**Kick-off memo: air-loaded floating deburring tool for robots**

Several builders of robot cells want a tool for trimming the edges of machined castings. The castings vary by some millimetres, so a rigid blade either digs in or misses. They need a pneumatic end effector that carries an ordinary swivel deburring blade and lets it follow the real edge with a steady force.

**Business**
- 400 a year.
- Works cost up to €700; tooling up to €10,000 in all.

**Following the edge**
- The tip floats at least 12 mm to every side with the blade out, and 8 mm lengthwise.
- The cell's regulator sets the force during a job, with clean dry air at 1 to 4.1 bar through a 4 mm tube.
- Sideways the tool resists with 25 to 76 N, measured at the holder's notch, and lengthwise with 13 to 67 N.
- The sideways force stays within ±10 % over all directions and the whole float.
- For straight edges an operator can block one of the two sideways directions from outside, without dismantling. The tool then takes 100 N sideways at the tip.

**What it must fit**
- The robot's socket: a round dovetail 57.2 mm across, 8.5 mm high, with 60° flanks, and a 4 mm locating pin 20 mm from the centre.
- The customers' stock of holders: 95 mm long, with a 7.5 mm shank and a round notch 0.9 mm deep, 32 mm from the end. They take 3.2 mm swivel blades, which add 22 mm.
- The holder is changed at the robot, by hand and with one key.

**Size and surroundings**
- Within 80 mm diameter, the air fitting aside, and 320 mm long with the blade.
- At most 1.2 kg with holder and blade, since many of the robots are small.
- Indoors, in dry metal chips and dust, which must stay out of the moving parts.

## Design

Stations are in mm behind the housing's front face; negative ones lie toward the blade.

### Tilting the blade instead of shifting it

Two crossed slides could give the sideways float. With 12 mm each way inside 80 mm, they leave 80 − 24 = 56 mm for everything that moves, and the opening toward the chips must be as wide as the travel. A tilting shaft pivoted close behind the front face needs neither. With the pivot at station 12, the shaft moves only 9.5 × sin 5.5° = 0.9 mm where it passes the seal.

The tip lies 141 mm ahead of the pivot. A stop at 5.5° gives 141 × sin 5.5° = 13.5 mm at the tip, and 12.7 mm with the blade pushed fully in.

A ball joint is the simplest pivot, but it can't be blocked in one direction only, and it lets the shaft roll. I take a gimbal: a ring on two pins, with a tube hung in it on two more.

### A force that doesn't climb

| Choice | Taken | Rejected |
|---|---|---|
| Centring force | air pistons | springs: the regulator can't change their force |
| Number of pistons | seven: varies 2.6 % with direction | four: 41 %; six: 15 % |
| Pivot | gimbal | ball joint: no single direction to block |

The pistons stand in a ring 35 mm behind the pivot. Each rests on an inward stop when the shaft is centred. Without these stops the seven equal forces would cancel and nothing would centre the blade. With them, a tilt pushes back only the pistons on one side.

- A 13 mm bore gives 133 mm² × 0.1 = 13.3 N a bar. With 12 mm, air and friction would make only about 72 N at the notch at 4.1 bar, 4 N short of the need.
- The pushed pistons add up to 2.19 to 2.25 times that, depending on direction.
- At the holder's notch, 57 mm ahead of the pivot, this is 13.3 × 2.19 × 35/57 = 17.9 N a bar at least.

The tube has a crown of 30 mm radius under the pistons' flat noses, so the contact stays off their rims.

### The lengthwise slide

A 15 mm cylinder sits in the tail of the tilting tube. It gives 176.7 mm² × 0.41 = 72 N at 4.1 bar. I allow about 5 N for drag, which leaves 67 N as the blade moves out.

The shaft runs in two bought linear ball bushes whose centres are 44 mm apart. They keep drag low under side load. A polyurethane bumper on each side of the piston ends the 8 mm stroke; a key only stops rotation.

### Blocking one direction

A cross pin stands in a fork of the gimbal ring, 21.5 mm from the pivot axis. Its middle is a 1.6 mm tongue. One way round, the tongue leaves 2.7 mm on each side, and the fork moves 21.5 × sin 5.5° = 2.1 mm. After a quarter turn with a screwdriver, the tongue fills the fork. A ball plunger holds both settings.

### What each movement has to carry

| Movement | Needed | Available |
|---|---|---|
| Tilt, both axes | 76 N at the notch | 73 to 77 N from air, plus friction |
| Slide | 67 N | 72 N less drag |
| Blocked tilt | 100 N × 140.8 / 21.5 = 655 N at the fork | steel fork, peak stress estimated at 250 MPa |
| Guide bushes, tilt blocked | 434 N front, 334 N rear | 520 and 370 N at rest |
| Blade swivel | friction only | the holder's own bore |

### Gripping the customers' holders

The holder stands on the flat floor of a 7.53 mm bore, which takes the cutting thrust. A 3 mm ball drops into its notch, and a sprung sleeve traps the ball. Two M6 set screws in the surrounding collar back this up: the rear one clamps the holder, and the front one blocks the sleeve. One 3 mm key turns both.

### Bar and tube at 400 a year

A casting die for the housing would take much of the €10,000 for tooling. Nearly every piece is round, so I turn them from bar and tube and mill the rest. Only the boot needs a mould.

The housing weighs about 0.26 kg in aluminium. In steel it would weigh about 0.75 kg and take the tool to 1.6 kg, past the mass limit.

| Pieces | Material | Process and what it asks |
|---|---|---|
| Housing, rear cap, collar, tail cap | aluminium 6061-T6 | turned; holes, notches and flats drilled or milled |
| Centring ring | aluminium 6061-T6, hard anodised | turned; piston bores reamed in an indexing jig |
| Pivot carrier | aluminium 7075-T6 | turned and milled; pivot seats and lock bore reamed in one jig |
| Tilting tube | aluminium 7075-T6, hard anodised | turned; flats and slot milled |
| Axial piston | aluminium 7075-T6 | turned |
| Gimbal ring | steel 42CrMo4 | milled from pre-hardened block; rounded fork root |
| Pivot pins, collet body | steel 42CrMo4 | turned; the pins' journals hardened and ground |
| Shaft | steel 100Cr6 | turned; ball tracks hardened and ground |
| Lockout pin | stainless steel 420 | turned, milled, hardened, ground |
| Collet sleeve | steel 16MnCr5 | turned, case hardened |
| Collet spring | spring steel | coiled |
| Radial pistons, stop ring | acetal | turned |
| Front ring | stainless steel 304 | laser cut from 1.21 mm sheet |
| Boot | nitrile rubber | moulded; no undercut |

Bought parts are the ball bushes, lined pivot bushes, shims, seals, bumpers, air fitting, barbs, hose, plunger, lock ball, snap ring, garter spring, dowel pins, screws, holder and blade.

### One air line for both forces

Air enters an M5 fitting at station 130 and fills an annular chamber round the centring ring, which feeds all seven pistons. A 3.2 mm hose loops from a barb on that ring to the tail of the tilting tube. The loop lets the tube tilt, and the rear cap is hollowed to hold it. There are no electric cables.

### From the bench to the robot

1. The centring ring, with pistons and seals, slides into the housing from the rear.
2. Tube, boot, shaft, collet, cylinder parts, gimbal and carrier are built as one group. It enters from the front and is held by a dowel and three side screws.
3. The lockout pin, its plunger and its keeper follow.
4. The hose is bent over onto its second barb, and the rear cap and air fitting go on.
5. The front ring passes over the collet, then come collar, holder and blade.

For new piston seals, the rear cap and one end of the hose come off and the centring ring draws out; the pivot stays in place.

### Check against the memo

| Target | Verdict |
|---|---|
| €700 and €10,000 at 400 a year | not costed; quotes for parts, mould and assembly must be added up first. Served by turned bar and tube, bought bushes and a single mould |
| 12 mm sideways at the tip | met: 13.5 mm out, 12.7 mm pushed in |
| 8 mm lengthwise | not shown: 8 mm between bumpers leaves nothing for tolerances, so the cylinder must be lengthened by their sum |
| 25 to 76 N sideways | to be tested: with the blade out, air at 4.1 bar gives 17.9 × 4.1 = 73 N in the weakest directions, 3 N short by itself, and 73 + 10 for friction = 83 N. By direction I estimate 83 to 93 N. 76 N should come at about 4.1 × 76/83 = 3.8 bar, and 25 N at about 4.1 × 25/83 = 1.2 bar. Both ends must be measured, as the friction is a guess |
| ±10 % sideways | missed with the blade pushed in: the notch is then 49 mm from the pivot instead of 57, so the force rises by 16 %. With the blade out, 83 to 93 N is about ±6 %, to be tested. The return at about 60 N breaks the limit too. Neither has a cheap cure, so I must ask the buyer whether ±10 % may hold just for a blade being pushed aside at one depth |
| 13 to 67 N lengthwise | missed at the low end as the blade is pushed in: drag then adds to the air, for 17.7 + 5 = 23 N at 1 bar. At 4.1 bar it makes about 77 N, but the regulator can be turned down to (67 − 5)/17.7 = 3.5 bar for 67 N. As the blade moves out, 13 to 67 N if drag stays near 5 N. To be tested. Drag always parts the two, and the sliding parts' 0.3 kg adds 3 N with the blade down or takes 3 N off with it up, so I must ask the buyer whether the outward move of a level tool may count |
| One direction blocked from outside | met, by a quarter turn |
| 100 N at the tip, blocked | guide bushes hold a steady load, with 334 of 370 N at the rear, but shock isn't counted; bushes, fork, lockout pin and holder to be tested |
| Socket, holders, 4 mm tube | met in nominal size: dovetail 57.2 × 8.5 mm at 60°, 4 mm pin hole at 20 mm; 7.53 mm bore, ball 32 mm from the holder's end; 4 mm fitting. The fits of the rear cap and of the holder's bore must still be set |
| Holder change with one key | met: 3 mm key |
| 80 mm diameter, 320 mm long | met: 70 mm and 283 mm |
| 1.2 kg | met: 1.09 kg |
| Chips kept out | to be tested; boot with a wiping lip |

Weak spots, of which I accept all but the last, and the first only if the buyer does:
- Friction works against the return, so the blade comes back with only about 60 N at 4.1 bar.
- When blocked, the fits leave an estimated ±0.45 mm of play at the tip.
- Without air the shaft droops.
- At full stroke and full tilt together, the collar's edge just meets the boot. That could wear it through and let chips in, so the collar's rear edge must be bevelled until it clears.

The changes, costing and tests named above and the buyer's two answers hold up the release of the model that follows.

design.py (build123d, millimetres) builds the pieces and their assembly, and ends with product, the parts list, where each made piece names the folder of its shop programs. Its other words: bodies: what moves as one, the first standing still; joins: how the copies of a body hold; joints: a tree, each at 0 in the pose drawn; after: joints that move first; holds_by: the pair that keeps a setting, or hand, or load; lifted: off the floor for this move; flexible: thin and springy; stops: copies that meet at the end of a range; followers: pushed along until they touch; springs: their two ends; cables: drawn only; order: each copy with the way it comes from, and how far; show: about six seconds of the product at work; stands: false if it is held, hung or bolted down; mounted: what a wall, door or bench holds; comes_out: pulls right out; tube: a soft hose that may be pinched shut; bends: pressed aside as the other moves; part_of: the larger machine; in_place: wound, tied or threaded where it sits; yearly: how many are made in a year; spec: the ratings, loads, sizes and flows of such a product; drives: what moves each axis; tools: tool points with their payload; tolerances: datums, sizes and fits that matter, by piece. Part 1 of 2:

FILE: design.py
"""Compliant deburring blade: an air-loaded, floating holder for swivel blades on a robot's wrist.

The tool hangs from its dovetail, blade down. A station (..._Z) is a height above the housing's
front face. Half sections are lists of (diameter, height) from the piece's own lower face.
"""
from math import cos, radians, sin, sqrt, tan

from build123d import *


TILT = 5.5  # degrees to each side
STROKE = 8
PIVOT_Z = 12  # 57 behind the collet's lock ball
PORT_ANGLE = -90  # air port, first side screw and the collar's set screws
GIMBAL_ANGLE = 60  # outer pivot axis and lockout pin
EDGE, LEAD = 0.3, 0.5  # broken edge, lead-in chamfer
PITCH = {3: 0.5, 4: 0.7, 5: 0.8, 6: 1}
M3_CLEAR, M3_SINK = 3.4, 6.72
TAP_ROOM, PRESS = 1.6, 0.02  # pitches drilled past a thread; a dowel's interference
CORD, GLAND_W, GLAND_DEPTH = 1.5, 2, 1.2  # O-rings at rest: 20 % squeeze, 74 % fill
CUP_H, CUP_GLAND_W, CUP_GLAND_DEPTH = 2.1, 2.5, 1.5  # sliding seals: greased pneumatic U-cups, whose lips stand 0.2 proud
BUSH_OVERSIZE = 0.04  # wrapped bushes and drawn cups come this much over their H7 seats
DOWEL_D, DOWEL_L, DOWEL_SET, DOWEL_CLEAR, DOWEL_ROOM = 3, 8, 5, 3.1, 3.5  # clock cap and carrier to the housing; pressed to the floor

# Housing
BODY_D, BODY_L = 70, 137.5
LIP_D, LIP_DEPTH = 66.4, 1.6
CARRIER_SEAT_D, CARRIER_END_Z, WEB_D, WEB_END_Z = 65, 27, 53, 33
FRONT_SEAL_D, REAR_SEAL_D = 56, 57  # stepped, so the front O-ring passes the port untouched
PLENUM_D, PLENUM_Z, PLENUM_END_Z = 65, 39, 121  # annular air groove
REGISTER_D, SPIGOT_L = 57.8, 1.5  # pilots the cap
CAP_DOWEL_R, CARRIER_DOWEL_R = 31.75, 29.75
PORT_Z, PORT_RECESS_D, PORT_FLOOR_R, PORT_THREAD, FITTING_L = 130, 13.5, 32, 5, 14
SIDE_SCREWS, SIDE_SCREW_Z, SIDE_SCREW_R = 3, 10.5, 34.8
LOCK_Z, LOCK_OFFSET, LOCK_HOLE_D = 21.2, 21.5, 7.5

CAP_T, CAP_H = 6.5, 15
DOVETAIL_D, DOVETAIL_LAND, DOVETAIL_ROOT, DOVETAIL_FLANK = 57.2, 1.3, 0.5, 60
DOVETAIL_NECK_D = DOVETAIL_D - 2 * (CAP_H - DOVETAIL_LAND - DOVETAIL_ROOT - CAP_T) / tan(radians(DOVETAIL_FLANK))
CAP_SCREWS, CAP_SCREW_R, CAP_THREAD_L = 6, 31.25, 8
NOTCH_W, NOTCH_FLOOR, SCALLOP_D, SCALLOP_R = 9.2, 3, 6.35, 30.8
CAP_POCKET_D, CAP_POCKET_TOP = 44, 9  # room for the hose's loop
VENT_D, LOCATOR_D, LOCATOR_R, LOCATOR_DEPTH = 3, 4, 20, 3.5  # breather and the adapter's pin
KEY_D, KEY_L, KEY_R, KEY_CLEAR, KEY_DEPTH = 2, 6, 25, 2.3, 3.2  # dowel that clocks the centring ring

# Front ring and boot
RING_D, RING_BORE, RING_T = 66.1, 53.6, 1.21
RING_SCREWS, RING_SCREW_R, RING_SCREW_ANGLE, RING_THREAD_L = 4, 30, 30, 5.5
BOOT_D, BOOT_T, BOOT_Z, BOOT_DISH, BOOT_DISH_D, WIPER_GRIP = 55.5, 1, 1, 1.5, 44.6, 0.4  # rim and thickness
BOOT_NECK_D, BOOT_NECK_BORE, BOOT_MOUTH_D, BOOT_H = 26, 22.6, 24, 5.8  # a plain neck, with no undercut to mould
GARTER_D, GARTER_CORD, GARTER_Z = 25.5, 1.2, 5.9  # draws the neck in behind the ridge of the tube's nose
# The rim's bead hooks behind a lip of the carrier; the ring seats on the carrier and squeezes the bead by 15 %
BEAD_W, BEAD_H, RIM_SEAT_D, RIM_SEAT_DEPTH, BEAD_GROOVE_W, BEAD_GROOVE_DEPTH = 1.6, 2.6, 55.6, 0.8, 2, 2.2

# Gimbal
CARRIER_Z, CARRIER_D, CARRIER_BORE, CARRIER_FLATS = RING_T, 64.95, 50, 47
CARRIER_L = CARRIER_END_Z - CARRIER_Z
CARRIER_RECESS_L, CARRIER_FILLET = 4.3, 5
GIMBAL_D, GIMBAL_T, LOBE_R, LOBE_ANGLE, GIMBAL_FILLET = 46, 10, 24.2, 28, 3.3
WINDOW_D, WINDOW_Y, WINDOW_FILLET = 36.4, 34, 6
# The fork's rear prong is a bridge on two cheeks; locked, 100 N at the tip puts 655 N on it, and 250 MPa at the peak of its rounded root
FORK_W, FORK_CHEEK_Y, FORK_ROOT_Y, FORK_ROOT_FILLET, FORK_TOP, FORK_GAP = 20, 7, 16.4, 2.29, 18, 7.04  # the gap is a running fit on the lockout pin
# Each pivot pin is screwed home on its shoulder, in a reamed pilot; its journal is f7 for the bush
PIN_BORE, PIN_D, PIN_THREAD, PIN_PITCH, PIN_NOSE_D, PIN_NOSE_L = 5, 4.98, 7, 0.5, 6.3, 1.6
PIN_REACH, PIN_SEAT, PIN_L, PIN_KEY, PIN_SOCKET = 4.6, 2, 11.7, 3, 2.5  # reach and seat count from the thrust face
PIVOT_BUSH_D, PIVOT_BUSH_L, PIVOT_FLANGE_D, PIVOT_FLANGE_T = 7, 4, 10, 1
SHIM_BORE, SHIM_T, END_PLAY = 8, 0.2, 0.03  # a shim under each flange, picked from 0.1 to 0.4 to give this play

# Lockout: a pin across the housing, whose flat tongue clears or fills the gimbal's fork
LOCK_BORE, LOCK_D, LOCK_HEAD_X, LOCK_TAIL_X = 7, 6.98, 24.3, -20.3
SLOT_W, SLOT_DEPTH = 1.2, 1.5
TONGUE_L, TONGUE_T, TONGUE_FILLET = 25.4, 1.6, 0.76
# The keeper holds the pin in and ends its quarter turn. It is a slip fit under the front ring, so a magnet draws it
KEEPER_D, KEEPER_BORE, KEEPER_L, KEEPER_X, KEEPER_OFFSET = 3, 3.03, 22, -15.7, 4
KEEPER_GROOVE_W, KEEPER_GROOVE_R, KEEPER_DEPTH = 3.1, 2.42, 22.8
DETENT_X, DETENT_D, DETENT_DEPTH, DETENT_ANGLES = 21, 1.2, 0.3, (0, -90)  # outside the boot's bead
PLUNGER_THREAD, PLUNGER_L, PLUNGER_BALL, PLUNGER_TRAVEL, PLUNGER_KEY = 3, 8, 1.5, 0.5, 1.5

# Tilting tube with the axial cylinder
TUBE_Z, TUBE_L, TUBE_D, BARREL_D = 3.5, 95.8, 25, 21.5
NOSE_TIP_D, NOSE_D, NOSE_L, NOSE_GROOVE_D = 22.8, 24, 1.5, 23.2
HUB_D, HUB_HOLE_DEPTH = 33.5, 4.1
CROWN_R, CROWN_RUN_OUT = 30, 12  # the centring pistons bear on this arc, which runs out into a cone of so many degrees
TAIL_THREAD, TAIL_THREAD_L, FINE_PITCH = 20, 10, 1
# Ball bushes 44 apart: 31 N at the tip loads them with 134 and 103 N and costs 1 N of thrust; they bear 520 and 370 N at rest
FRONT_BUSH, REAR_BUSH = (14, 21, 28), (10, 17, 26)  # bore, outside, length
FRONT_BUSH_Z, REAR_BUSH_Z, TUBE_CLEAR_D, REAR_BUSH_FLOOR_D, TUBE_WEB_D = 4, 49, 17.5, 16.67, 10.6
CYLINDER_D, CYLINDER_Z = 15, 77  # 177 mm2: 13 to 67 N at 1 to 4.1 bar, after the drag of seal, wiper and bushes
# The piston ends the stroke on a bumper each way; a free return at 4.1 bar, 0.4 J, squeezes one by a quarter, with 0.8 kN
BUMPER_D, BUMPER_BORE, BUMPER_T = 13.5, 10, 5
PISTON_Z, PISTON_D, PISTON_L, PISTON_GLAND = CYLINDER_Z + BUMPER_T, 14.7, 5.5, 1.5
PISTON_THREAD, PISTON_STUD_L, PISTON_BOSS_D, PISTON_BOSS_L = 6, 8, 10.3, 3
# The key only keeps the shaft from turning: its slot runs past both ends of the stroke, and vents the cylinder's front
KEY_SCREW_D, KEY_SCREW_L, KEY_THREAD_L, KEY_SCREW_Z, KEY_SLOT_W, KEY_SLOT_RUN_OUT = 4, 10, 5.6, 36, 4.1, 1.5
STOP_RING_Z, STOP_RING_L, STOP_RING_BORE, STOP_LAND_D = 79, 7.8, 20.1, 37.4
TAIL_CAP_Z, TAIL_CAP_D, TAIL_CAP_L, TAIL_SEAL_D, TAIL_FLATS, TAIL_FLATS_L = 87, 23, 18.5, 18, 19, 4

# Centring: seven 13 mm pistons, 35 behind the pivot, whose flat noses stay under the crown through the whole tilt. At the collet the
# air gives 18.2 N a bar, within 3 % in any direction and at any tilt; greased (friction 0.1) they should resist with 25 N at about 1.2 bar and 76 N at 3.8
STACK_PLAY = 0.3  # the cap seats on the housing alone; the air holds the centring ring against the cap
CENTRING_Z, PISTONS, PISTONS_Z = WEB_END_Z + STACK_PLAY, 7, 47
CENTRING_L = BODY_L - SPIGOT_L - CENTRING_Z
SEAL_PLAY, BLOCK_D, BLOCK_L, WAIST_D, SLEEVE_WALL = 0.06, 56.8, 22.7, 41, 1.75
CENTRING_MOUTH_D, CENTRING_MOUTH_L, CENTRING_BORE, CENTRING_ROOM_D = 46, 4, 33, 46
SWING_ROOM_D, SWING_ROOM_Z, LEDGE_Z = 42, 84, 117
FRONT_GLAND, REAR_GLAND = 1.2, CENTRING_L - 3
RADIAL_BORE, ROD_BORE, SEAT_R, RADIAL_MOUTH_D = 13, 9, 19.5, 15.4
RADIAL_D, RADIAL_SEAT_D, ROD_D, RADIAL_L, RADIAL_GLAND = 12.9, 12.5, 8.9, 15.1, 8.2  # short enough to pass the housing's rear bore
BRANCH_R, BRANCH_Z, BRANCH_THREAD_L, FEED_D, FEED_Z = 19.3, 125.5, 4, 2, 119.5  # the barb faces the open rear of the housing
BARB_THREAD, BARB_L, BARB_BORE, HOSE_D = 3, 7.5, 1.2, 3.2
HOSE_RISE = 1.5  # the hose runs straight this far above the branch's barb, as slack for the tilt
WASHER_D, WASHER_T = {3: 5, 5: 7.8}, 0.5

# Shaft and collet
SHAFT_Z, SHAFT_D, SHAFT_TAIL_D, SHAFT_STEP_Z = -7.5, 13.99, 9.99, 39.7  # h6, for the ball bushes
SHAFT_L = PISTON_Z - SHAFT_Z
STUD_THREAD, STUD_L, PILOT_D, PILOT_L = 8, 12, 8.5, 3
COLLET_Z, COLLET_D, COLLET_BORE = -49.5, 11.96, 7.53  # bore for a 7.5 holder shank
COLLET_HUB_Z, COLLET_HUB_D, SET_SCREW_CLEAR = -21, 25.95, 6.4
BALL_Z, BALL_D, BALL_HOLE_D, BALL_LIP_R, BALL_LIFT = -45, 3, 3.1, 3.65, 0.8
CLIP_Z, CLIP_WIRE = -48, 1  # groove for a DIN 7993 A12 ring
SLEEVE_Z, SLEEVE_L, SLEEVE_D, SLEEVE_MOUTH_D = -50, 24.5, 21, 16.2
GRIP_GROOVE_D, GRIP_GROOVE = 18.9, (4, 9.3)
SLEEVE_BORE, SLEEVE_LAND, SLEEVE_TRAVEL = 12, 2.7, 4.5
SLEEVE_NECK_D, SLEEVE_NECK_Z = 19.5, -31  # the front set screw stands behind this step
SPRING_D, SPRING_WIRE, SPRING_Z, SPRING_FREE, SPRING_COILS, SPRING_ROOM_D = 15.2, 1, -37, 24, 4, 16.2
SPRING_L = COLLET_HUB_Z - SPRING_Z
COLLAR_Z, COLLAR_D, COLLAR_CHAMFER, COLLAR_BORE = -33.3, 42.3, 0.6, 21.3
COLLAR_SEAT_D = 26
COLLAR_L = SHAFT_Z - COLLAR_Z
COLLAR_SCREWS, COLLAR_SCREW_Z, COLLAR_SCREW_R, COLLAR_SCREW_ANGLE, COLLAR_THREAD_L = 3, -11.4, 20.9, 90, 5
SET_SCREW_THREAD, SET_SCREW_Z, SET_SCREW_R = 6, (-17, -28), 19.75  # the rear one clamps the holder; the front one, only snug, blocks the sleeve

# Holder and blade: heavy-duty swivel blades with a 3.2 shank
HOLDER_Z, HOLDER_L, HOLDER_D, HOLDER_SHANK_D, HOLDER_STEP_Z = -108, 95, 7, 7.5, -72.7
NOTCH_R, NOTCH_DEPTH = 2, 0.9  # the holder's own notch for the lock ball
COLLET_DEPTH = HOLDER_Z + HOLDER_L - COLLET_Z  # on the bore's flat floor, the holder has its notch under the ball
LATCH_SLEEVE_Z, LATCH_SLEEVE_L, LATCH_SLEEVE_D, LATCH_GROOVE = -99, 14.8, 9.7, (2.8, 5.1)
LATCH_Z, LATCH_BALL_D, HOLDER_BORE, BLADE_SHANK_L = -91, 2.5, 3.25, 21
BLADE_D, BLADE_STRAIGHT, BLADE_BEND_R, BLADE_CRANK, BLADE_RUN, BLADE_RAKE, BLADE_TIP_L = 3.17, 2.8, 5.5, 47, 7.1, 4, 5.5

SIDE_SINK_D, COLLAR_SINK_D = M3_SINK + BODY_D - 2 * SIDE_SCREW_R, M3_SINK + COLLAR_D - 2 * COLLAR_SCREW_R
FLANGE_ROOM = 2 * (PIVOT_FLANGE_T + SHIM_T) + END_PLAY
GIMBAL_FLATS, HUB_FLATS = CARRIER_FLATS - FLANGE_ROOM, WINDOW_Y - FLANGE_ROOM
PIN_MOUTH_D, BUSH_MOUTH_D = PIN_THREAD + 0.4, PIVOT_BUSH_D + 2 * EDGE
DOWEL_DEPTH = DOWEL_SET + 0.2
RADIAL_TRAVEL = sqrt((PLENUM_D / 2) ** 2 - (RADIAL_D / 2 - EDGE) ** 2) - TUBE_D / 2 - RADIAL_L  # to the housing's wall; full tilt takes 3.5
BALL_R = SLEEVE_BORE / 2 - BALL_D / 2
LATCH_R = HOLDER_D / 2 - LATCH_BALL_D / 2
POINT = tan(radians(31))  # height of a 118 degree drill point for each mm of radius
PLUNGER_BALL_Z = LOCK_Z - LOCK_D / 2 - sqrt(PLUNGER_BALL ** 2 - DETENT_D ** 2) / 2
LOW = (Align.CENTER, Align.CENTER, Align.MIN)


def gland(d, z, depth=GLAND_DEPTH, width=GLAND_W):
    """Corners of a seal's groove in the diameter d, from z upward, for a bore of the next whole size."""
    root = round(d) - 2 * depth
    return [(d, z), (root, z), (root, z + width), (d, z + width)]


def stop_cone(z):
    """Diameter at station z of a cone on the tube that lies along the centring ring's land at full tilt."""
    return (STOP_LAND_D - 2 * (z - PIVOT_Z) * sin(radians(TILT))) / cos(radians(TILT))


HOUSING_OUTSIDE = [(BODY_D - 2 * EDGE, 0), (BODY_D, EDGE), (BODY_D, BODY_L - 0.2), (BODY_D - 0.4, BODY_L)]
HOUSING_FRONT_BORE = [
    (LIP_D, 0), (LIP_D, LIP_DEPTH), (CARRIER_SEAT_D + 2 * EDGE, LIP_DEPTH), (CARRIER_SEAT_D, LIP_DEPTH + EDGE),
    (CARRIER_SEAT_D, CARRIER_END_Z), (WEB_D, CARRIER_END_Z)]
HOUSING_REAR_BORE = [
    (WEB_D, WEB_END_Z), (FRONT_SEAL_D, WEB_END_Z), (FRONT_SEAL_D, PLENUM_Z - 1.5), (FRONT_SEAL_D + 1.2, PLENUM_Z),
    (PLENUM_D, PLENUM_Z), (PLENUM_D, PLENUM_END_Z), (REAR_SEAL_D, PLENUM_END_Z),
    (REAR_SEAL_D, BODY_L - SPIGOT_L - 1), (REGISTER_D, BODY_L - SPIGOT_L), (REGISTER_D, BODY_L - 0.2), (REGISTER_D + 0.4, BODY_L)]

SPIGOT_D = REGISTER_D - 0.05
CAP_SPIGOT_SIDE = [
    (SPIGOT_D - 2 * EDGE, -SPIGOT_L), (SPIGOT_D, EDGE - SPIGOT_L), (SPIGOT_D, 0), (BODY_D - 0.4, 0), (BODY_D, 0.2), (BODY_D, CAP_T - 0.2)]
CAP_DOVETAIL_SIDE = [
    (BODY_D - 0.4, CAP_T), (DOVETAIL_NECK_D, CAP_T), (DOVETAIL_NECK_D, CAP_T + DOVETAIL_ROOT),
    (DOVETAIL_D, CAP_H - DOVETAIL_LAND), (DOVETAIL_D, CAP_H - 0.2), (DOVETAIL_D - 0.4, CAP_H)]
CAP_POCKET = [(CAP_POCKET_D, -SPIGOT_L), (CAP_POCKET_D, CAP_POCKET_TOP), (0, CAP_POCKET_TOP)]

BOOT_FRONT = [(SHAFT_D - WIPER_GRIP, BOOT_DISH), (BOOT_DISH_D, BOOT_DISH), (CARRIER_BORE - 1, 0), (BOOT_D, 0)]

CARRIER_OUTSIDE = [(CARRIER_D - 2 * EDGE, 0), (CARRIER_D, EDGE), (CARRIER_D, CARRIER_L - LEAD), (CARRIER_D - 2 * LEAD, CARRIER_L)]
CARRIER_INSIDE = [
    (RIM_SEAT_D, 0), (RIM_SEAT_D, RIM_SEAT_DEPTH), (CARRIER_BORE, RIM_SEAT_DEPTH),
    (CARRIER_BORE, CARRIER_RECESS_L - 1), (CARRIER_FLATS - 1, CARRIER_RECESS_L), (CARRIER_FLATS - 1, CARRIER_L)]

# The pin's shoulder has the cone of the drill that makes its seat.
PIN_SHOULDER = PIN_REACH + PIN_SEAT - (PIN_THREAD - PIN_PITCH - PIN_NOSE_D) / 2 * POINT
PIN_THREAD_Z = PIN_SHOULDER + PIN_NOSE_L
PIN_OUTSIDE = [
    (PIN_D - 2 * EDGE, 0), (PIN_D, LEAD), (PIN_D, PIN_SHOULDER - (PIN_NOSE_D - PIN_D) / 2 * POINT), (PIN_NOSE_D, PIN_SHOULDER),
    (PIN_NOSE_D, PIN_THREAD_Z), (PIN_THREAD, PIN_THREAD_Z + EDGE), (PIN_THREAD, PIN_L - EDGE), (PIN_THREAD - 2 * EDGE, PIN_L)]

LOCK_OUTSIDE = [(LOCK_D - 2 * LEAD, LOCK_TAIL_X), (LOCK_D, LOCK_TAIL_X + LEAD), (LOCK_D, LOCK_HEAD_X - EDGE), (LOCK_D - 2 * EDGE, LOCK_HEAD_X)]

HUB_FROM, HUB_TO = PIVOT_Z - GIMBAL_T / 2 - TUBE_Z, PIVOT_Z + GIMBAL_T / 2 - TUBE_Z
CROWN_CORNER = PISTONS_Z - TUBE_Z + CROWN_R * tan(radians(CROWN_RUN_OUT / 2))
TAIL_RELIEF = TUBE_L - TAIL_THREAD_L - 2
TUBE_NOSE_SIDE = [
    (NOSE_TIP_D, 0), (NOSE_D, NOSE_L - EDGE), (NOSE_D, NOSE_L), (NOSE_GROOVE_D, NOSE_L), (NOSE_GROOVE_D, HUB_FROM),
    (HUB_D - 2 * EDGE, HUB_FROM), (HUB_D, HUB_FROM + EDGE)]
TUBE_HUB_SIDE = [(HUB_D, HUB_TO - EDGE), (HUB_D - 2 * EDGE, HUB_TO), (TUBE_D + 2, HUB_TO), (TUBE_D, HUB_TO + 1)]
TUBE_TAIL_SIDE = [
    (BARREL_D, CROWN_CORNER + (TUBE_D - BARREL_D) / 2 / tan(radians(CROWN_RUN_OUT))), (BARREL_D, STOP_RING_Z - TUBE_Z), (TAIL_THREAD, STOP_RING_Z - TUBE_Z),
    (TAIL_THREAD, TAIL_RELIEF), (TAIL_THREAD - 1.4, TAIL_RELIEF), (TAIL_THREAD - 1.4, TAIL_RELIEF + 2), (TAIL_THREAD, TAIL_RELIEF + 2),
    (TAIL_THREAD, TUBE_L - LEAD), (TAIL_THREAD - 2 * LEAD, TUBE_L)]
FRONT_BUSH_END, REAR_BUSH_END = FRONT_BUSH_Z + FRONT_BUSH[2] - TUBE_Z, REAR_BUSH_Z + REAR_BUSH[2] - TUBE_Z
TUBE_GUIDE_BORE = [
    (FRONT_BUSH[1] + 2 * EDGE, 0), (FRONT_BUSH[1], LEAD), (FRONT_BUSH[1], FRONT_BUSH_END), (TUBE_CLEAR_D, FRONT_BUSH_END),
    (TUBE_CLEAR_D, REAR_BUSH_Z - TUBE_Z - LEAD), (REAR_BUSH[1], REAR_BUSH_Z - TUBE_Z), (REAR_BUSH[1], REAR_BUSH_END - LEAD),
    (REAR_BUSH_FLOOR_D, REAR_BUSH_END - LEAD), (REAR_BUSH_FLOOR_D, REAR_BUSH_END), (TUBE_WEB_D, REAR_BUSH_END)]
TUBE_CYLINDER = [
    (TUBE_WEB_D, CYLINDER_Z - TUBE_Z), (CYLINDER_D, CYLINDER_Z - TUBE_Z), (CYLINDER_D, TUBE_L - 1), (CYLINDER_D + 0.6, TUBE_L)]

TAIL_SEAT = TUBE_Z + TUBE_L - TAIL_CAP_Z
TAIL_CAP_OUTSIDE = [(TAIL_CAP_D - 2 * EDGE, 0), (TAIL_CAP_D, EDGE), (TAIL_CAP_D, TAIL_CAP_L - 1), (TAIL_CAP_D - 2, TAIL_CAP_L)]
TAIL_CAP_INSIDE = [
    (TAIL_THREAD + 0.4, 0), (TAIL_THREAD, 0.2), (TAIL_THREAD, TAIL_SEAT - 2), (TAIL_THREAD + 0.3, TAIL_SEAT - 2), (TAIL_THREAD + 0.3, TAIL_SEAT),
    (TAIL_SEAL_D, TAIL_SEAT), (TAIL_SEAL_D, TAIL_SEAT + GLAND_DEPTH), (BARB_THREAD, TAIL_SEAT + GLAND_DEPTH), (BARB_THREAD, TAIL_CAP_L)]

PISTON_OUTSIDE = [
    (PISTON_THREAD - 1.4, -PISTON_STUD_L), (PISTON_THREAD, 0.7 - PISTON_STUD_L), (PISTON_THREAD, -2), (PISTON_THREAD - 1.4, -2), (PISTON_THREAD - 1.4, 0),
    (PISTON_D - 2 * EDGE, 0), (PISTON_D, EDGE), *gland(PISTON_D, PISTON_GLAND, CUP_GLAND_DEPTH, CUP_GLAND_W), (PISTON_D, PISTON_L - EDGE)]
PISTON_CROWN = [
    (PISTON_D - 2 * EDGE, PISTON_L), (PISTON_BOSS_D, PISTON_L), (PISTON_BOSS_D, PISTON_L + PISTON_BOSS_L - LEAD), (PISTON_BOSS_D - 2 * LEAD, PISTON_L + PISTON_BOSS_L)]

STOP_RING_OUTSIDE = [(stop_cone(STOP_RING_Z), 0), (stop_cone(STOP_RING_Z + STOP_RING_L), STOP_RING_L)]
STOP_RING_INSIDE = [(STOP_RING_BORE + 2 * EDGE, 0), (STOP_RING_BORE, EDGE), (STOP_RING_BORE, STOP_RING_L)]

FRONT_LAND_D, REAR_LAND_D, SWING_WALL_D = FRONT_SEAL_D - SEAL_PLAY, REAR_SEAL_D - SEAL_PLAY, SWING_ROOM_D + 2 * SLEEVE_WALL
SWING_FROM, SWING_TO = SWING_ROOM_Z - CENTRING_Z, LEDGE_Z - CENTRING_Z
CENTRING_FRONT_SIDE = [
    (FRONT_LAND_D - 2 * LEAD, 0), (FRONT_LAND_D, LEAD), *gland(FRONT_LAND_D, FRONT_GLAND), (FRONT_LAND_D, 4.7), (BLOCK_D, 5.9), (BLOCK_D, BLOCK_L)]
CENTRING_REAR_SIDE = [
    (WAIST_D, BLOCK_L), (WAIST_D, SWING_FROM - 6), (SWING_WALL_D, SWING_FROM - 1.5), (SWING_WALL_D, REAR_GLAND - 12),
    (REAR_LAND_D, REAR_GLAND - 1), *gland(REAR_LAND_D, REAR_GLAND), (REAR_LAND_D, CENTRING_L - EDGE), (REAR_LAND_D - 2 * EDGE, CENTRING_L)]
CENTRING_MOUTH = [(CENTRING_MOUTH_D, 0), (CENTRING_MOUTH_D, CENTRING_MOUTH_L), (CENTRING_BORE, CENTRING_MOUTH_L)]
CENTRING_SWING = [
    (CENTRING_BORE, BLOCK_L - 1.5), (STOP_LAND_D, BLOCK_L - 1.5), (STOP_LAND_D, SWING_FROM), (SWING_ROOM_D, SWING_FROM), (SWING_ROOM_D, SWING_TO), (CENTRING_BORE, SWING_TO)]
CENTRING_ROOM = [
    (CENTRING_BORE, BRANCH_Z - CENTRING_Z - EDGE), (CENTRING_BORE + 2 * EDGE, BRANCH_Z - CENTRING_Z), (CENTRING_ROOM_D, BRANCH_Z - CENTRING_Z), (CENTRING_ROOM_D, CENTRING_L)]

# The piston's shoulder has the cone of the drill that makes its seat, and is relieved where the reamer stops short.
RADIAL_SHOULDER = SEAT_R - TUBE_D / 2
RADIAL_OUTSIDE = [
    (ROD_D - 2 * EDGE, 0), (ROD_D, EDGE), (ROD_D, RADIAL_SHOULDER - (RADIAL_BORE - ROD_D) / 2 * POINT),
    (RADIAL_SEAT_D, RADIAL_SHOULDER - (RADIAL_BORE - RADIAL_SEAT_D) / 2 * POINT), (RADIAL_D, RADIAL_SHOULDER + 0.6),
    *gland(RADIAL_D, RADIAL_GLAND, CUP_GLAND_DEPTH, CUP_GLAND_W), (RADIAL_D, RADIAL_L - EDGE), (RADIAL_D - 2 * EDGE, RADIAL_L)]

SHAFT_STEP = SHAFT_STEP_Z - SHAFT_Z
SHAFT_OUTSIDE = [
    (SHAFT_D - 2 * EDGE, 0), (SHAFT_D, EDGE), (SHAFT_D, SHAFT_STEP - 1), (SHAFT_D - 1, SHAFT_STEP), (SHAFT_TAIL_D + 2, SHAFT_STEP), (SHAFT_TAIL_D, SHAFT_STEP + 1),
    (SHAFT_TAIL_D, SHAFT_L - 1), (SHAFT_TAIL_D - 1, SHAFT_L)]

SHAFT_PILOT = [(PILOT_D + 2 * EDGE, 0), (PILOT_D, EDGE), (PILOT_D, PILOT_L), (STUD_THREAD - FINE_PITCH, PILOT_L)]

COLLET_L, COLLET_NOSE_L = SHAFT_Z - COLLET_Z, COLLET_HUB_Z - COLLET_Z
CLIP_GROOVE = CLIP_Z - CLIP_WIRE / 2 - COLLET_Z
COLLET_NOSE_SIDE = [
    (COLLET_D - 2 * EDGE, 0), (COLLET_D, EDGE), (COLLET_D, CLIP_GROOVE), (COLLET_D - CLIP_WIRE, CLIP_GROOVE), (COLLET_D - CLIP_WIRE, CLIP_GROOVE + CLIP_WIRE),
    (COLLET_D, CLIP_GROOVE + CLIP_WIRE), (COLLET_D, COLLET_NOSE_L), (COLLET_HUB_D - 2 * LEAD, COLLET_NOSE_L), (COLLET_HUB_D, COLLET_NOSE_L + LEAD)]
COLLET_STUD_SIDE = [
    (COLLET_HUB_D, COLLET_L - EDGE), (COLLET_HUB_D - 2 * EDGE, COLLET_L), (PILOT_D - 0.03, COLLET_L), (PILOT_D - 0.03, COLLET_L + PILOT_L - 0.8),
    (STUD_THREAD, COLLET_L + PILOT_L - 0.5), (STUD_THREAD - 1.4, COLLET_L + PILOT_L - 0.5), (STUD_THREAD - 1.4, COLLET_L + PILOT_L + 1.5),
    (STUD_THREAD, COLLET_L + PILOT_L + 1.5), (STUD_THREAD, COLLET_L + STUD_L - 0.7), (STUD_THREAD - 1.4, COLLET_L + STUD_L)]

SLEEVE_OUTSIDE = [
    (SLEEVE_D - 2 * EDGE, 0), (SLEEVE_D, EDGE), (SLEEVE_D, GRIP_GROOVE[0]), (GRIP_GROOVE_D, GRIP_GROOVE[0]), (GRIP_GROOVE_D, GRIP_GROOVE[1]),
    (SLEEVE_D, GRIP_GROOVE[1]), (SLEEVE_D, SLEEVE_NECK_Z - SLEEVE_Z), (SLEEVE_NECK_D, SLEEVE_NECK_Z - SLEEVE_Z),
    (SLEEVE_NECK_D, SLEEVE_L - EDGE), (SLEEVE_NECK_D - 2 * EDGE, SLEEVE_L)]
# The 45 degree ramp rests on the clip, and drives the ball home when the sleeve is let go.
SLEEVE_MOUTH = [(SLEEVE_MOUTH_D, 0), (SLEEVE_MOUTH_D, SLEEVE_LAND - (SLEEVE_MOUTH_D - SLEEVE_BORE) / 2), (SLEEVE_BORE, SLEEVE_LAND)]
SLEEVE_POCKET = [
    (SLEEVE_BORE, SPRING_Z - SLEEVE_Z - EDGE), (SLEEVE_BORE + 2 * EDGE, SPRING_Z - SLEEVE_Z),
    (SPRING_ROOM_D - 2 * LEAD, SPRING_Z - SLEEVE_Z), (SPRING_ROOM_D, SPRING_Z - SLEEVE_Z + LEAD), (SPRING_ROOM_D, SLEEVE_L)]

COLLAR_OUTSIDE = [(COLLAR_D - 2 * COLLAR_CHAMFER, 0), (COLLAR_D, COLLAR_CHAMFER), (COLLAR_D, COLLAR_L - 0.2), (COLLAR_D - 0.4, COLLAR_L)]
COLLAR_INSIDE = [
    (COLLAR_BORE, 0), (COLLAR_BORE, COLLET_HUB_Z - COLLAR_Z), (COLLAR_SEAT_D, COLLET_HUB_Z - COLLAR_Z),
    (COLLAR_SEAT_D, COLLAR_L - LEAD), (COLLAR_SEAT_D + 2 * LEAD, COLLAR_L)]


def half_section(outside, inside=None):
    """Sketch to revolve about Z, between two lists of (diameter, height) that both run upward."""
    inside = inside or [(0, outside[0][1]), (0, outside[-1][1])]
    with BuildSketch(Plane.XZ) as section:
        Polygon(*[(d / 2, z) for d, z in outside + inside[::-1]], align=None)
    return section.sketch


def drilling(d, depth, sink=0, thread=0):
    """Room of a hole that enters at z = 0: a 90 degree countersink, a thread at its major diameter, the drill's point."""
    steps = ([(sink + 2, 1), (d, (d - sink) / 2)] if sink else [(d, 1)]) + [(d, -depth)]
    if thread:
        d, depth = d - thread, depth + TAP_ROOM * thread
        steps += [(d, steps[-1][1]), (d, -depth)]
    with BuildPart() as room:
        revolve(half_section(steps[::-1], [(0, -depth - d / 2 * POINT), (0, 1)]), axis=Axis.Z)
    return room.part


def radial(angle, r, z):
    """A place at radius r whose Z points outward, and whose X points down the tool."""
    return Rot(0, 0, angle) * Pos(r, 0, z) * Rot(0, 90, 0)


def around(count, first=0):
    return [first + k * 360 / count for k in range(count)]


def pin_seat(r, thrust_r):
    """Room of a pivot pin that enters at radius r, in a wall whose thrust face lies at thrust_r."""
    with BuildPart() as room:
        add(drilling(PIN_THREAD, r - thrust_r - PIN_SEAT - TAP_ROOM * PIN_PITCH, sink=PIN_MOUTH_D, thread=PIN_PITCH))
        Cylinder(PIN_BORE / 2, r - thrust_r + 1, align=(Align.CENTER, Align.CENTER, Align.MAX))
    return room.part


CAP_DOWEL, CARRIER_DOWEL = Pos(0, CAP_DOWEL_R, 0), Pos(0, -CARRIER_DOWEL_R, 0)
PISTON_ANGLES = around(PISTONS, GIMBAL_ANGLE - 90)  # the key's slot lies between two of them


def make_housing():
    with BuildPart() as housing:
        revolve(half_section(HOUSING_OUTSIDE, HOUSING_FRONT_BORE + HOUSING_REAR_BORE), axis=Axis.Z)
        with Locations((0, 0, BODY_L)), PolarLocations(CAP_SCREW_R, CAP_SCREWS):
            add(drilling(3, CAP_THREAD_L, thread=PITCH[3]), mode=Mode.SUBTRACT)
        with Locations(Pos(0, 0, BODY_L) * CAP_DOWEL):
            add(drilling(DOWEL_D - PRESS, DOWEL_DEPTH, sink=DOWEL_D + 2 * EDGE), mode=Mode.SUBTRACT)
        with Locations(Rot(0, 0, GIMBAL_ANGLE) * Pos(0, 0, CARRIER_END_Z) * CARRIER_DOWEL * Rot(180, 0, 0)):
            add(drilling(DOWEL_CLEAR, DOWEL_ROOM, sink=DOWEL_CLEAR + 2 * EDGE), mode=Mode.SUBTRACT)
        with Locations(radial(PORT_ANGLE, PORT_FLOOR_R, PORT_Z)):
            Cylinder(PORT_RECESS_D / 2, 5, align=LOW, mode=Mode.SUBTRACT)
            Cylinder(PORT_THREAD / 2, 12, mode=Mode.SUBTRACT)
        with Locations(*[radial(a, BODY_D / 2, SIDE_SCREW_Z) for a in around(SIDE_SCREWS, PORT_ANGLE)]):
            add(drilling(M3_CLEAR, 4, sink=SIDE_SINK_D), mode=Mode.SUBTRACT)
        with Locations(Rot(0, 0, GIMBAL_ANGLE) * Pos(0, LOCK_OFFSET, LOCK_Z) * Rot(0, 90, 0)):
            Cylinder(LOCK_HOLE_D / 2, BODY_D / 2, align=LOW, mode=Mode.SUBTRACT)
    return housing.part


def make_rear_cap():
    with BuildPart() as cap:
        revolve(half_section(CAP_SPIGOT_SIDE + CAP_DOVETAIL_SIDE, CAP_POCKET + [(0, CAP_H)]), axis=Axis.Z)
        with BuildSketch(Plane.XY.offset(NOTCH_FLOOR)):
            with PolarLocations(CAP_SCREW_R + 5, CAP_SCREWS):
                SlotCenterToCenter(10, NOTCH_W)
        extrude(amount=CAP_T - NOTCH_FLOOR, mode=Mode.SUBTRACT)
        with PolarLocations(CAP_SCREW_R, CAP_SCREWS):
            Cylinder(M3_CLEAR / 2, CAP_T, align=LOW, mode=Mode.SUBTRACT)
        with Locations((0, 0, CAP_T)), PolarLocations(SCALLOP_R, CAP_SCREWS):
            Cylinder(SCALLOP_D / 2, CAP_H, align=LOW, mode=Mode.SUBTRACT)
        Cylinder(VENT_D / 2, CAP_H, align=LOW, mode=Mode.SUBTRACT)
        with Locations((0, LOCATOR_R, CAP_H)):
            add(drilling(LOCATOR_D, LOCATOR_DEPTH), mode=Mode.SUBTRACT)
        with Locations(Pos(0, -KEY_R, -SPIGOT_L) * Rot(180, 0, 0)):
            add(drilling(KEY_D - PRESS, KEY_DEPTH), mode=Mode.SUBTRACT)
        with Locations(CAP_DOWEL * Rot(180, 0, 0)):
            add(drilling(DOWEL_CLEAR, DOWEL_ROOM, sink=DOWEL_CLEAR + 2 * EDGE), mode=Mode.SUBTRACT)
    return cap.part


def make_front_ring():
    with BuildPart() as ring:
        with BuildSketch():
            Circle(RING_D / 2)
            Circle(RING_BORE / 2, mode=Mode.SUBTRACT)
            with PolarLocations(RING_SCREW_R, RING_SCREWS, RING_SCREW_ANGLE):
                Circle(M3_CLEAR / 2, mode=Mode.SUBTRACT)
        extrude(amount=RING_T)
    return ring.part


def make_boot():
    """A dished membrane: its bead is held under the front ring, its bore wipes the shaft, its neck grips the tube's nose."""
    back, bead_d = BOOT_DISH + BOOT_T, BOOT_D - 2 * BEAD_W
    rear = [(BOOT_D, BEAD_H), (bead_d, BEAD_H), (bead_d, BOOT_T), (CARRIER_BORE - LEAD, BOOT_T), (BOOT_DISH_D + LEAD, back),
            (BOOT_NECK_D, back), (BOOT_NECK_D, BOOT_H), (BOOT_MOUTH_D, BOOT_H), (BOOT_NECK_BORE, BOOT_H - 0.8), (BOOT_NECK_BORE, back), (SHAFT_D - WIPER_GRIP, back)]
    with BuildPart() as boot:
        revolve(half_section(BOOT_FRONT, rear[::-1]), axis=Axis.Z)
    return boot.part


def flatted(d, width, height, radius):
    """A round opening between two flats, with the corners that a cutter leaves."""
    with BuildSketch() as opening:
        Circle(d / 2)
        Rectangle(width, height, mode=Mode.INTERSECT)
        fillet(opening.vertices().filter_by(lambda corner: abs(corner.Y) > 1), radius)
    return opening.sketch


def carrier_opening():
    """Room for the gimbal ring and its fork, with a flat for each thrust flange."""
    return flatted(CARRIER_BORE, CARRIER_FLATS, CARRIER_D, CARRIER_FILLET)


def make_pivot_carrier():
    with BuildPart() as carrier:
        revolve(half_section(CARRIER_OUTSIDE, CARRIER_INSIDE), axis=Axis.Z)
        extrude(carrier_opening(), amount=CARRIER_L, mode=Mode.SUBTRACT)
        with BuildSketch():
            Circle(RIM_SEAT_D / 2)
            Circle(RIM_SEAT_D / 2 - BEAD_GROOVE_W, mode=Mode.SUBTRACT)
        extrude(amount=BEAD_GROOVE_DEPTH, mode=Mode.SUBTRACT)
        with Locations(*[radial(a, CARRIER_D / 2, PIVOT_Z - CARRIER_Z) for a in (0, 180)]):
            add(pin_seat(CARRIER_D / 2, CARRIER_FLATS / 2), mode=Mode.SUBTRACT)
        with Locations(Pos(0, LOCK_OFFSET, LOCK_Z - CARRIER_Z) * Rot(0, 90, 0)):
            Cylinder(LOCK_BORE / 2, CARRIER_D, mode=Mode.SUBTRACT)
        with Locations(*[radial(a, CARRIER_D / 2, SIDE_SCREW_Z - CARRIER_Z) for a in around(SIDE_SCREWS, PORT_ANGLE - GIMBAL_ANGLE)]):
            Cylinder(1.5, 24, mode=Mode.SUBTRACT)
        with Locations(*[Rot(0, 0, a - GIMBAL_ANGLE) * Pos(RING_SCREW_R, 0, 0) * Rot(180, 0, 0) for a in around(RING_SCREWS, RING_SCREW_ANGLE)]):
            add(drilling(3, RING_THREAD_L, thread=PITCH[3]), mode=Mode.SUBTRACT)
        with Locations(Pos(KEEPER_X, LOCK_OFFSET + KEEPER_OFFSET, 0) * Rot(180, 0, 0)):
            add(drilling(KEEPER_BORE, KEEPER_DEPTH, sink=KEEPER_D + 2 * EDGE), mode=Mode.SUBTRACT)
        with Locations((DETENT_X, LOCK_OFFSET, 0)):
            Cylinder(PLUNGER_THREAD / 2, LOCK_Z - CARRIER_Z, align=LOW, mode=Mode.SUBTRACT)
        with Locations(Pos(0, 0, CARRIER_L) * CARRIER_DOWEL):
            add(drilling(DOWEL_D - PRESS, DOWEL_DEPTH, sink=DOWEL_D + 2 * EDGE), mode=Mode.SUBTRACT)
    return carrier.part


def gimbal_outline():
    """Round, with a flat for each outer thrust flange and a lobe for each inner pin."""
    r, angle = GIMBAL_D / 2, radians(LOBE_ANGLE)
    half = [(r * sin(angle), r * cos(angle)), (0, r / cos(angle)), (-r * sin(angle), r * cos(angle))]
    with BuildSketch() as outline:
        Polygon(*half, *[(-x, -y) for x, y in half], align=None)
        Circle(LOBE_R, mode=Mode.INTERSECT)
        Circle(r)
        Rectangle(GIMBAL_FLATS, 2 * GIMBAL_D, mode=Mode.INTERSECT)
    return outline.sketch


def gimbal_window():
    return flatted(WINDOW_D, GIMBAL_D, WINDOW_Y, WINDOW_FILLET)


def fork_section():
    """An arc of the ring, notched at both ends to pass the round parts of the lockout pin."""
    with BuildSketch() as fork:
        Circle(GIMBAL_D / 2)
        add(gimbal_window(), mode=Mode.SUBTRACT)
        with Locations((0, FORK_CHEEK_Y)):
            Rectangle(GIMBAL_D, GIMBAL_D, align=(Align.CENTER, Align.MIN), mode=Mode.INTERSECT)
        with Locations((0, FORK_ROOT_Y + FORK_W / 2)), GridLocations(2 * FORK_W, 0, 2, 1):
            RectangleRounded(FORK_W, FORK_W, GIMBAL_FILLET, mode=Mode.SUBTRACT)
    return fork.sketch


def make_gimbal_ring():
    """Built about the pivot: X is the outer axis, Y the inner one."""
    with BuildPart() as ring:
        extrude(gimbal_outline(), amount=GIMBAL_T / 2, both=True)
        extrude(gimbal_window(), amount=GIMBAL_T / 2, both=True, mode=Mode.SUBTRACT)
        extrude(fork_section(), amount=FORK_TOP)
        with BuildSketch(Plane.YZ):
            with Locations((FORK_ROOT_Y, LOCK_Z - PIVOT_Z)):
                RectangleRounded(FORK_W, FORK_GAP, FORK_ROOT_FILLET, align=(Align.MIN, Align.CENTER))
        extrude(amount=GIMBAL_D / 2, both=True, mode=Mode.SUBTRACT)
        with Locations(*[radial(a, GIMBAL_FLATS / 2, 0) for a in (0, 180)]):
            add(drilling(PIVOT_BUSH_D, 8, sink=BUSH_MOUTH_D), mode=Mode.SUBTRACT)
        with Locations(*[radial(a, LOBE_R, 0) for a in (90, -90)]):
            add(pin_seat(LOBE_R, WINDOW_Y / 2), mode=Mode.SUBTRACT)
    return ring.part


def make_pivot_pin():
    with BuildPart() as pin:
        revolve(half_section(PIN_OUTSIDE), axis=Axis.Z)
        with Locations((0, 0, PIN_L)):
            add(drilling(PIN_KEY + 0.1, PIN_SOCKET + LEAD), mode=Mode.SUBTRACT)
        with BuildSketch(Plane.XY.offset(PIN_L)):
            RegularPolygon(PIN_KEY / 2 + 0.02, 6, major_radius=False)
        extrude(amount=-PIN_SOCKET, mode=Mode.SUBTRACT)
    return pin.part


def keeper_groove():
    """Section of the room cut from the lockout pin at its groove, which leaves two flats, joined by a quarter round."""
    with BuildSketch() as groove:
        Circle(LOCK_D)
        with Locations((KEEPER_GROOVE_R, KEEPER_GROOVE_R)):
            RectangleRounded(3 * LOCK_D, 3 * LOCK_D, KEEPER_GROOVE_R, align=Align.MAX, mode=Mode.SUBTRACT)
    return groove.sketch


def make_lockout_pin():
    """Drawn free: X points to the blade, and so does the screwdriver slot."""
    with BuildPart() as pin:
        revolve(half_section(LOCK_OUTSIDE), axis=Axis.Z)
        with BuildSketch(Plane.XZ):
            with GridLocations(TONGUE_T + LOCK_D, 0, 2, 1):
                RectangleRounded(LOCK_D, TONGUE_L, TONGUE_FILLET)
        extrude(amount=LOCK_D, both=True, mode=Mode.SUBTRACT)
        extrude(Pos(0, 0, KEEPER_X) * keeper_groove(), amount=KEEPER_GROOVE_W / 2, both=True, mode=Mode.SUBTRACT)
        with Locations((0, 0, LOCK_HEAD_X)):
            Box(2 * LOCK_D, SLOT_W, 2 * SLOT_DEPTH, mode=Mode.SUBTRACT)
        with Locations(*[radial(a, LOCK_D / 2, DETENT_X) for a in DETENT_ANGLES]):
            add(drilling(DETENT_D, DETENT_DEPTH), mode=Mode.SUBTRACT)
    return pin.part


def key_slot():
    with BuildSketch() as slot:
        with Locations((0, KEY_SCREW_Z + STROKE / 2 - TUBE_Z)):
            SlotOverall(STROKE + KEY_SCREW_D + 2 * KEY_SLOT_RUN_OUT, KEY_SLOT_W, rotation=90)
    return slot.sketch


def make_tilting_tube():
    with BuildPart() as tube:
        revolve(half_section([*TUBE_NOSE_SIDE, *TUBE_HUB_SIDE, (TUBE_D, CROWN_CORNER), *TUBE_TAIL_SIDE], TUBE_GUIDE_BORE + TUBE_CYLINDER), axis=Axis.Z)
        fillet(tube.edges().filter_by(GeomType.CIRCLE).filter_by_position(Axis.Z, CROWN_CORNER - 0.1, CROWN_CORNER + 0.1), CROWN_R)
        with Locations(*[radial(a, HUB_FLATS / 2, PIVOT_Z - TUBE_Z) for a in (90, -90)]):
            Box(GIMBAL_T + 2, HUB_D, 2, align=LOW, mode=Mode.SUBTRACT)
            Cylinder(PIVOT_BUSH_D / 2, 2 * HUB_HOLE_DEPTH, mode=Mode.SUBTRACT)
            Cone(PIVOT_BUSH_D / 2, BUSH_MOUTH_D / 2, EDGE, align=(Align.CENTER, Align.CENTER, Align.MAX), mode=Mode.SUBTRACT)
        extrude(Plane.XZ * key_slot(), amount=-TUBE_D, mode=Mode.SUBTRACT)
    return tube.part


def make_tail_cap():
    with BuildPart() as cap:
        revolve(half_section(TAIL_CAP_OUTSIDE, TAIL_CAP_INSIDE), axis=Axis.Z)
        with Locations(*[radial(a, TAIL_FLATS / 2, TAIL_CAP_L) for a in (90, -90)]):
            Box(2 * TAIL_FLATS_L, TAIL_CAP_D, 3, align=LOW, mode=Mode.SUBTRACT)
    return cap.part


def make_axial_piston():
    with BuildPart() as piston:
        revolve(half_section(PISTON_OUTSIDE + PISTON_CROWN), axis=Axis.Z)
        with Locations((0, 0, PISTON_L + PISTON_BOSS_L)):
            Box(2 * PISTON_D, SLOT_W, 2 * SLOT_DEPTH, mode=Mode.SUBTRACT)
    return piston.part


def make_stop_ring():
    with BuildPart() as ring:
        revolve(half_section(STOP_RING_OUTSIDE, STOP_RING_INSIDE), axis=Axis.Z)
    return ring.part


def make_centring_ring():
    with BuildPart() as ring:
        revolve(half_section(CENTRING_FRONT_SIDE + CENTRING_REAR_SIDE, CENTRING_MOUTH + CENTRING_SWING + CENTRING_ROOM), axis=Axis.Z)
        with Locations(*[radial(a, BLOCK_D / 2, PISTONS_Z - CENTRING_Z) for a in PISTON_ANGLES]):
            add(drilling(RADIAL_BORE, BLOCK_D / 2 - SEAT_R, sink=RADIAL_MOUTH_D), mode=Mode.SUBTRACT)
            Cylinder(ROD_BORE / 2, BLOCK_D - CENTRING_BORE + 3, mode=Mode.SUBTRACT)
        with Locations((0, BRANCH_R, BRANCH_Z - CENTRING_Z)):
            add(drilling(BARB_THREAD, BRANCH_THREAD_L), mode=Mode.SUBTRACT)
            add(drilling(BARB_THREAD - PITCH[3], BRANCH_Z - FEED_Z + LEAD), mode=Mode.SUBTRACT)
        with Locations(radial(90, SWING_WALL_D / 2, FEED_Z - CENTRING_Z)):
            add(drilling(FEED_D, SWING_WALL_D / 2 - BRANCH_R), mode=Mode.SUBTRACT)
        with Locations((0, -KEY_R, CENTRING_L)):
            add(drilling(KEY_CLEAR, KEY_DEPTH), mode=Mode.SUBTRACT)
    return ring.part


def make_radial_piston():
    with BuildPart() as piston:
        revolve(half_section(RADIAL_OUTSIDE), axis=Axis.Z)
    return piston.part


def make_shaft():
    with BuildPart() as shaft:
        revolve(half_section(SHAFT_OUTSIDE), axis=Axis.Z)
        with Locations(Rot(180, 0, 0)):
            add(drilling(STUD_THREAD, STUD_L + 2, thread=FINE_PITCH), mode=Mode.SUBTRACT)
        revolve(half_section(SHAFT_PILOT), axis=Axis.Z, mode=Mode.SUBTRACT)
        with Locations((0, 0, SHAFT_L)):
            add(drilling(PISTON_THREAD, PISTON_STUD_L + 2, thread=PITCH[6]), mode=Mode.SUBTRACT)
        with Locations(radial(90, SHAFT_D / 2, KEY_SCREW_Z - SHAFT_Z)):
            add(drilling(KEY_SCREW_D, KEY_THREAD_L + 1.5, sink=KEY_SCREW_D + 2 * EDGE, thread=PITCH[4]), mode=Mode.SUBTRACT)
    return shaft.part

def make_collet_body():
    with BuildPart() as collet:
        revolve(half_section(COLLET_NOSE_SIDE + COLLET_STUD_SIDE), axis=Axis.Z)
        revolve(half_section([(COLLET_BORE + 2 * LEAD, 0), (COLLET_BORE, LEAD), (COLLET_BORE, COLLET_DEPTH)]), axis=Axis.Z, mode=Mode.SUBTRACT)
        # The drill's point leaves a lip that keeps the ball in when the holder is out, and lets it go fully home.
        with Locations(radial(-PORT_ANGLE, COLLET_D / 2, BALL_Z - COLLET_Z)):
            add(drilling(BALL_HOLE_D, COLLET_D / 2 - BALL_LIP_R), mode=Mode.SUBTRACT)
        with Locations(radial(PORT_ANGLE, 0, SET_SCREW_Z[0] - COLLET_Z)):
            Cylinder(SET_SCREW_CLEAR / 2, COLLET_HUB_D, align=LOW, mode=Mode.SUBTRACT)
        with Locations(*[radial(a, COLLET_HUB_D / 2, COLLAR_SCREW_Z - COLLET_Z) for a in around(COLLAR_SCREWS, COLLAR_SCREW_ANGLE)]):
            add(drilling(3, COLLAR_THREAD_L, thread=PITCH[3]), mode=Mode.SUBTRACT)
    return collet.part


def make_collet_sleeve():
    with BuildPart() as sleeve:
        revolve(half_section(SLEEVE_OUTSIDE, SLEEVE_MOUTH + SLEEVE_POCKET), axis=Axis.Z)
    return sleeve.part


def make_collet_spring():
    with BuildPart() as spring:
        with BuildSketch():
            Circle(SPRING_D / 2)
            Circle(SPRING_D / 2 - SPRING_WIRE, mode=Mode.SUBTRACT)
        extrude(amount=SPRING_L)
    return spring.part


def make_collar():
    with BuildPart() as collar:
        revolve(half_section(COLLAR_OUTSIDE, COLLAR_INSIDE), axis=Axis.Z)
        with Locations(*[radial(a, COLLAR_D / 2, COLLAR_SCREW_Z - COLLAR_Z) for a in around(COLLAR_SCREWS, COLLAR_SCREW_ANGLE)]):
            add(drilling(M3_CLEAR, 10, sink=COLLAR_SINK_D), mode=Mode.SUBTRACT)
        with Locations(*[radial(PORT_ANGLE, COLLAR_D / 2, z - COLLAR_Z) for z in SET_SCREW_Z]):
            add(drilling(SET_SCREW_THREAD, 12, sink=SET_SCREW_THREAD + 2 * EDGE), mode=Mode.SUBTRACT)
    return collar.part


# Bought parts

def make_holder_rod():
    step = HOLDER_STEP_Z - HOLDER_Z
    with BuildPart() as rod:
        revolve(half_section([(HOLDER_D - 2 * EDGE, 0), (HOLDER_D, EDGE), (HOLDER_D, step - EDGE), (HOLDER_SHANK_D, step),
                              (HOLDER_SHANK_D, HOLDER_L - 1), (HOLDER_SHANK_D - 2, HOLDER_L)]), axis=Axis.Z)
        Cylinder(HOLDER_BORE / 2, BLADE_SHANK_L, align=LOW, mode=Mode.SUBTRACT)
        with Locations(radial(-PORT_ANGLE, 0, LATCH_Z - HOLDER_Z)):
            Cylinder(LATCH_BALL_D / 2, HOLDER_D, align=LOW, mode=Mode.SUBTRACT)
        with Locations(radial(-PORT_ANGLE, HOLDER_SHANK_D / 2 - NOTCH_DEPTH + NOTCH_R, BALL_Z - HOLDER_Z)):
            Cylinder(NOTCH_R, HOLDER_SHANK_D, rotation=(90, 0, 0), mode=Mode.SUBTRACT)
    return rod.part


def make_holder_sleeve():
    low, high = LATCH_GROOVE
    with BuildPart() as sleeve:
        revolve(half_section([(LATCH_SLEEVE_D - 2 * EDGE, 0), (LATCH_SLEEVE_D, EDGE), (LATCH_SLEEVE_D, LATCH_SLEEVE_L - EDGE), (LATCH_SLEEVE_D - 2 * EDGE, LATCH_SLEEVE_L)],
                             [(HOLDER_D, 0), (HOLDER_D, LATCH_SLEEVE_L)]), axis=Axis.Z)
        with Locations((0, 0, (low + high) / 2)):
            Torus(LATCH_SLEEVE_D / 2 + 0.6, 1.3, mode=Mode.SUBTRACT)
    return sleeve.part


def blade_path():
    """Centre line from the shank's top, inside the holder: straight, out along the crank, and back to nearly parallel."""
    with BuildLine(Plane.XZ) as path:
        shank = Line((0, BLADE_SHANK_L), (0, -BLADE_STRAIGHT))
        knee = JernArc(shank @ 1, shank % 1, BLADE_BEND_R, -BLADE_CRANK)
        crank = PolarLine(knee @ 1, BLADE_RUN, -90 - BLADE_CRANK)
        hook = JernArc(crank @ 1, crank % 1, BLADE_BEND_R, BLADE_CRANK - BLADE_RAKE)
        PolarLine(hook @ 1, BLADE_TIP_L, -90 - BLADE_RAKE)
    return path.wire()


BLADE_TIP = blade_path() @ 1


def make_blade():
    path = blade_path()
    with BuildPart() as blade:
        with BuildSketch(Plane.XY.offset(BLADE_SHANK_L)):
            Circle(BLADE_D / 2)
        sweep(path=path)
        with Locations(BLADE_TIP):
            Sphere(BLADE_D / 2)
        # The ground face meets the round wire in the cutting edge; the ball end guides the blade.
        with BuildSketch(Plane.YZ):
            Polygon((-2, -7.6), (-2, BLADE_TIP.Z - 0.2), (0.1, BLADE_TIP.Z + 1.6), (0.1, -12), align=None)
        extrude(amount=-15, mode=Mode.SUBTRACT)
        with Locations((0, 0, LATCH_Z - HOLDER_Z)):
            Torus(LATCH_R, LATCH_BALL_D / 2 + 0.05, mode=Mode.SUBTRACT)
    return blade.part


def make_fitting_body():
    with BuildPart() as body:
        revolve(half_section([(PORT_THREAD, -3.3), (PORT_THREAD, WASHER_T), (7.5, WASHER_T), (7.5, 2.6), (7.9, 2.6), (7.9, FITTING_L)], [(2.5, -3.3), (2.5, 5), (4, 5), (4, 9), (6.4, 9), (6.4, 10.5), (5.6, 10.5), (5.6, FITTING_L)]), axis=Axis.Z)
        with BuildSketch(Plane.XY.offset(2.6)):
            RegularPolygon(4, 6, major_radius=False)
            Circle(3, mode=Mode.SUBTRACT)
        extrude(amount=5.5)
    return body.part


def make_release_ring():
    with BuildPart() as ring:
        revolve(half_section([(5.6, -5), (6.4, -3.5), (5.6, -3.5), (5.6, 0), (8.2, 0), (8.2, 4.2), (7.7, 4.5)], [(4, -5), (4, 4.5)]), axis=Axis.Z)
    return ring.part


def make_hose_barb():
    with BuildPart() as barb:
        revolve(half_section([(BARB_THREAD, -2.8), (BARB_THREAD, WASHER_T), (4.4, WASHER_T), (4.4, 3), (2.2, 3), (2.2, 5.5), (2.6, 5.5), (1.8, BARB_L)],
                             [(BARB_BORE, -2.8), (BARB_BORE, BARB_L)]), axis=Axis.Z)
        with BuildSketch(Plane.XY.offset(WASHER_T)):
            RegularPolygon(2.25, 6, major_radius=False)
            Circle(2, mode=Mode.SUBTRACT)
        extrude(amount=2.5)
    return barb.part


def make_washer(d, bore, thickness):
    with BuildPart() as washer:
        with BuildSketch():
            Circle(d / 2)
            Circle(bore / 2, mode=Mode.SUBTRACT)
        extrude(amount=thickness)
    return washer.part


def make_plunger_body():
    with BuildPart() as body:
        Cylinder(PLUNGER_THREAD / 2, PLUNGER_L, align=LOW)
        Cylinder(PLUNGER_BALL / 2 + 0.02, PLUNGER_BALL, align=LOW, mode=Mode.SUBTRACT)
        with BuildSketch(Plane.XY.offset(PLUNGER_L)):
            RegularPolygon(PLUNGER_KEY / 2, 6, major_radius=False)
        extrude(amount=-PLUNGER_KEY, mode=Mode.SUBTRACT)
    return body.part


def make_key_screw():
    """Its plain shank stands on z = 0 and its thread lies below."""
    top = KEY_SCREW_L - KEY_THREAD_L
    with BuildPart() as screw:
        revolve(half_section([(KEY_SCREW_D - 2 * LEAD, -KEY_THREAD_L), (KEY_SCREW_D, LEAD - KEY_THREAD_L), (KEY_SCREW_D, top - EDGE), (KEY_SCREW_D - 2 * EDGE, top)]), axis=Axis.Z)
        with Locations((0, 0, top)):
            Box(2 * KEY_SCREW_D, 0.6, 2.4, mode=Mode.SUBTRACT)
    return screw.part


def make_screw(head, d, length, key, socket):
    """head: its half section above the shank, from the shank upward."""
    with BuildPart() as screw:
        revolve(half_section([(0.8 * d, -length), (d, 0.1 * d - length), *head]), axis=Axis.Z)
        with BuildSketch(Plane.XY.offset(head[-1][1])):
            RegularPolygon(key / 2, 6, major_radius=False)
        extrude(amount=-socket, mode=Mode.SUBTRACT)
    return screw.part
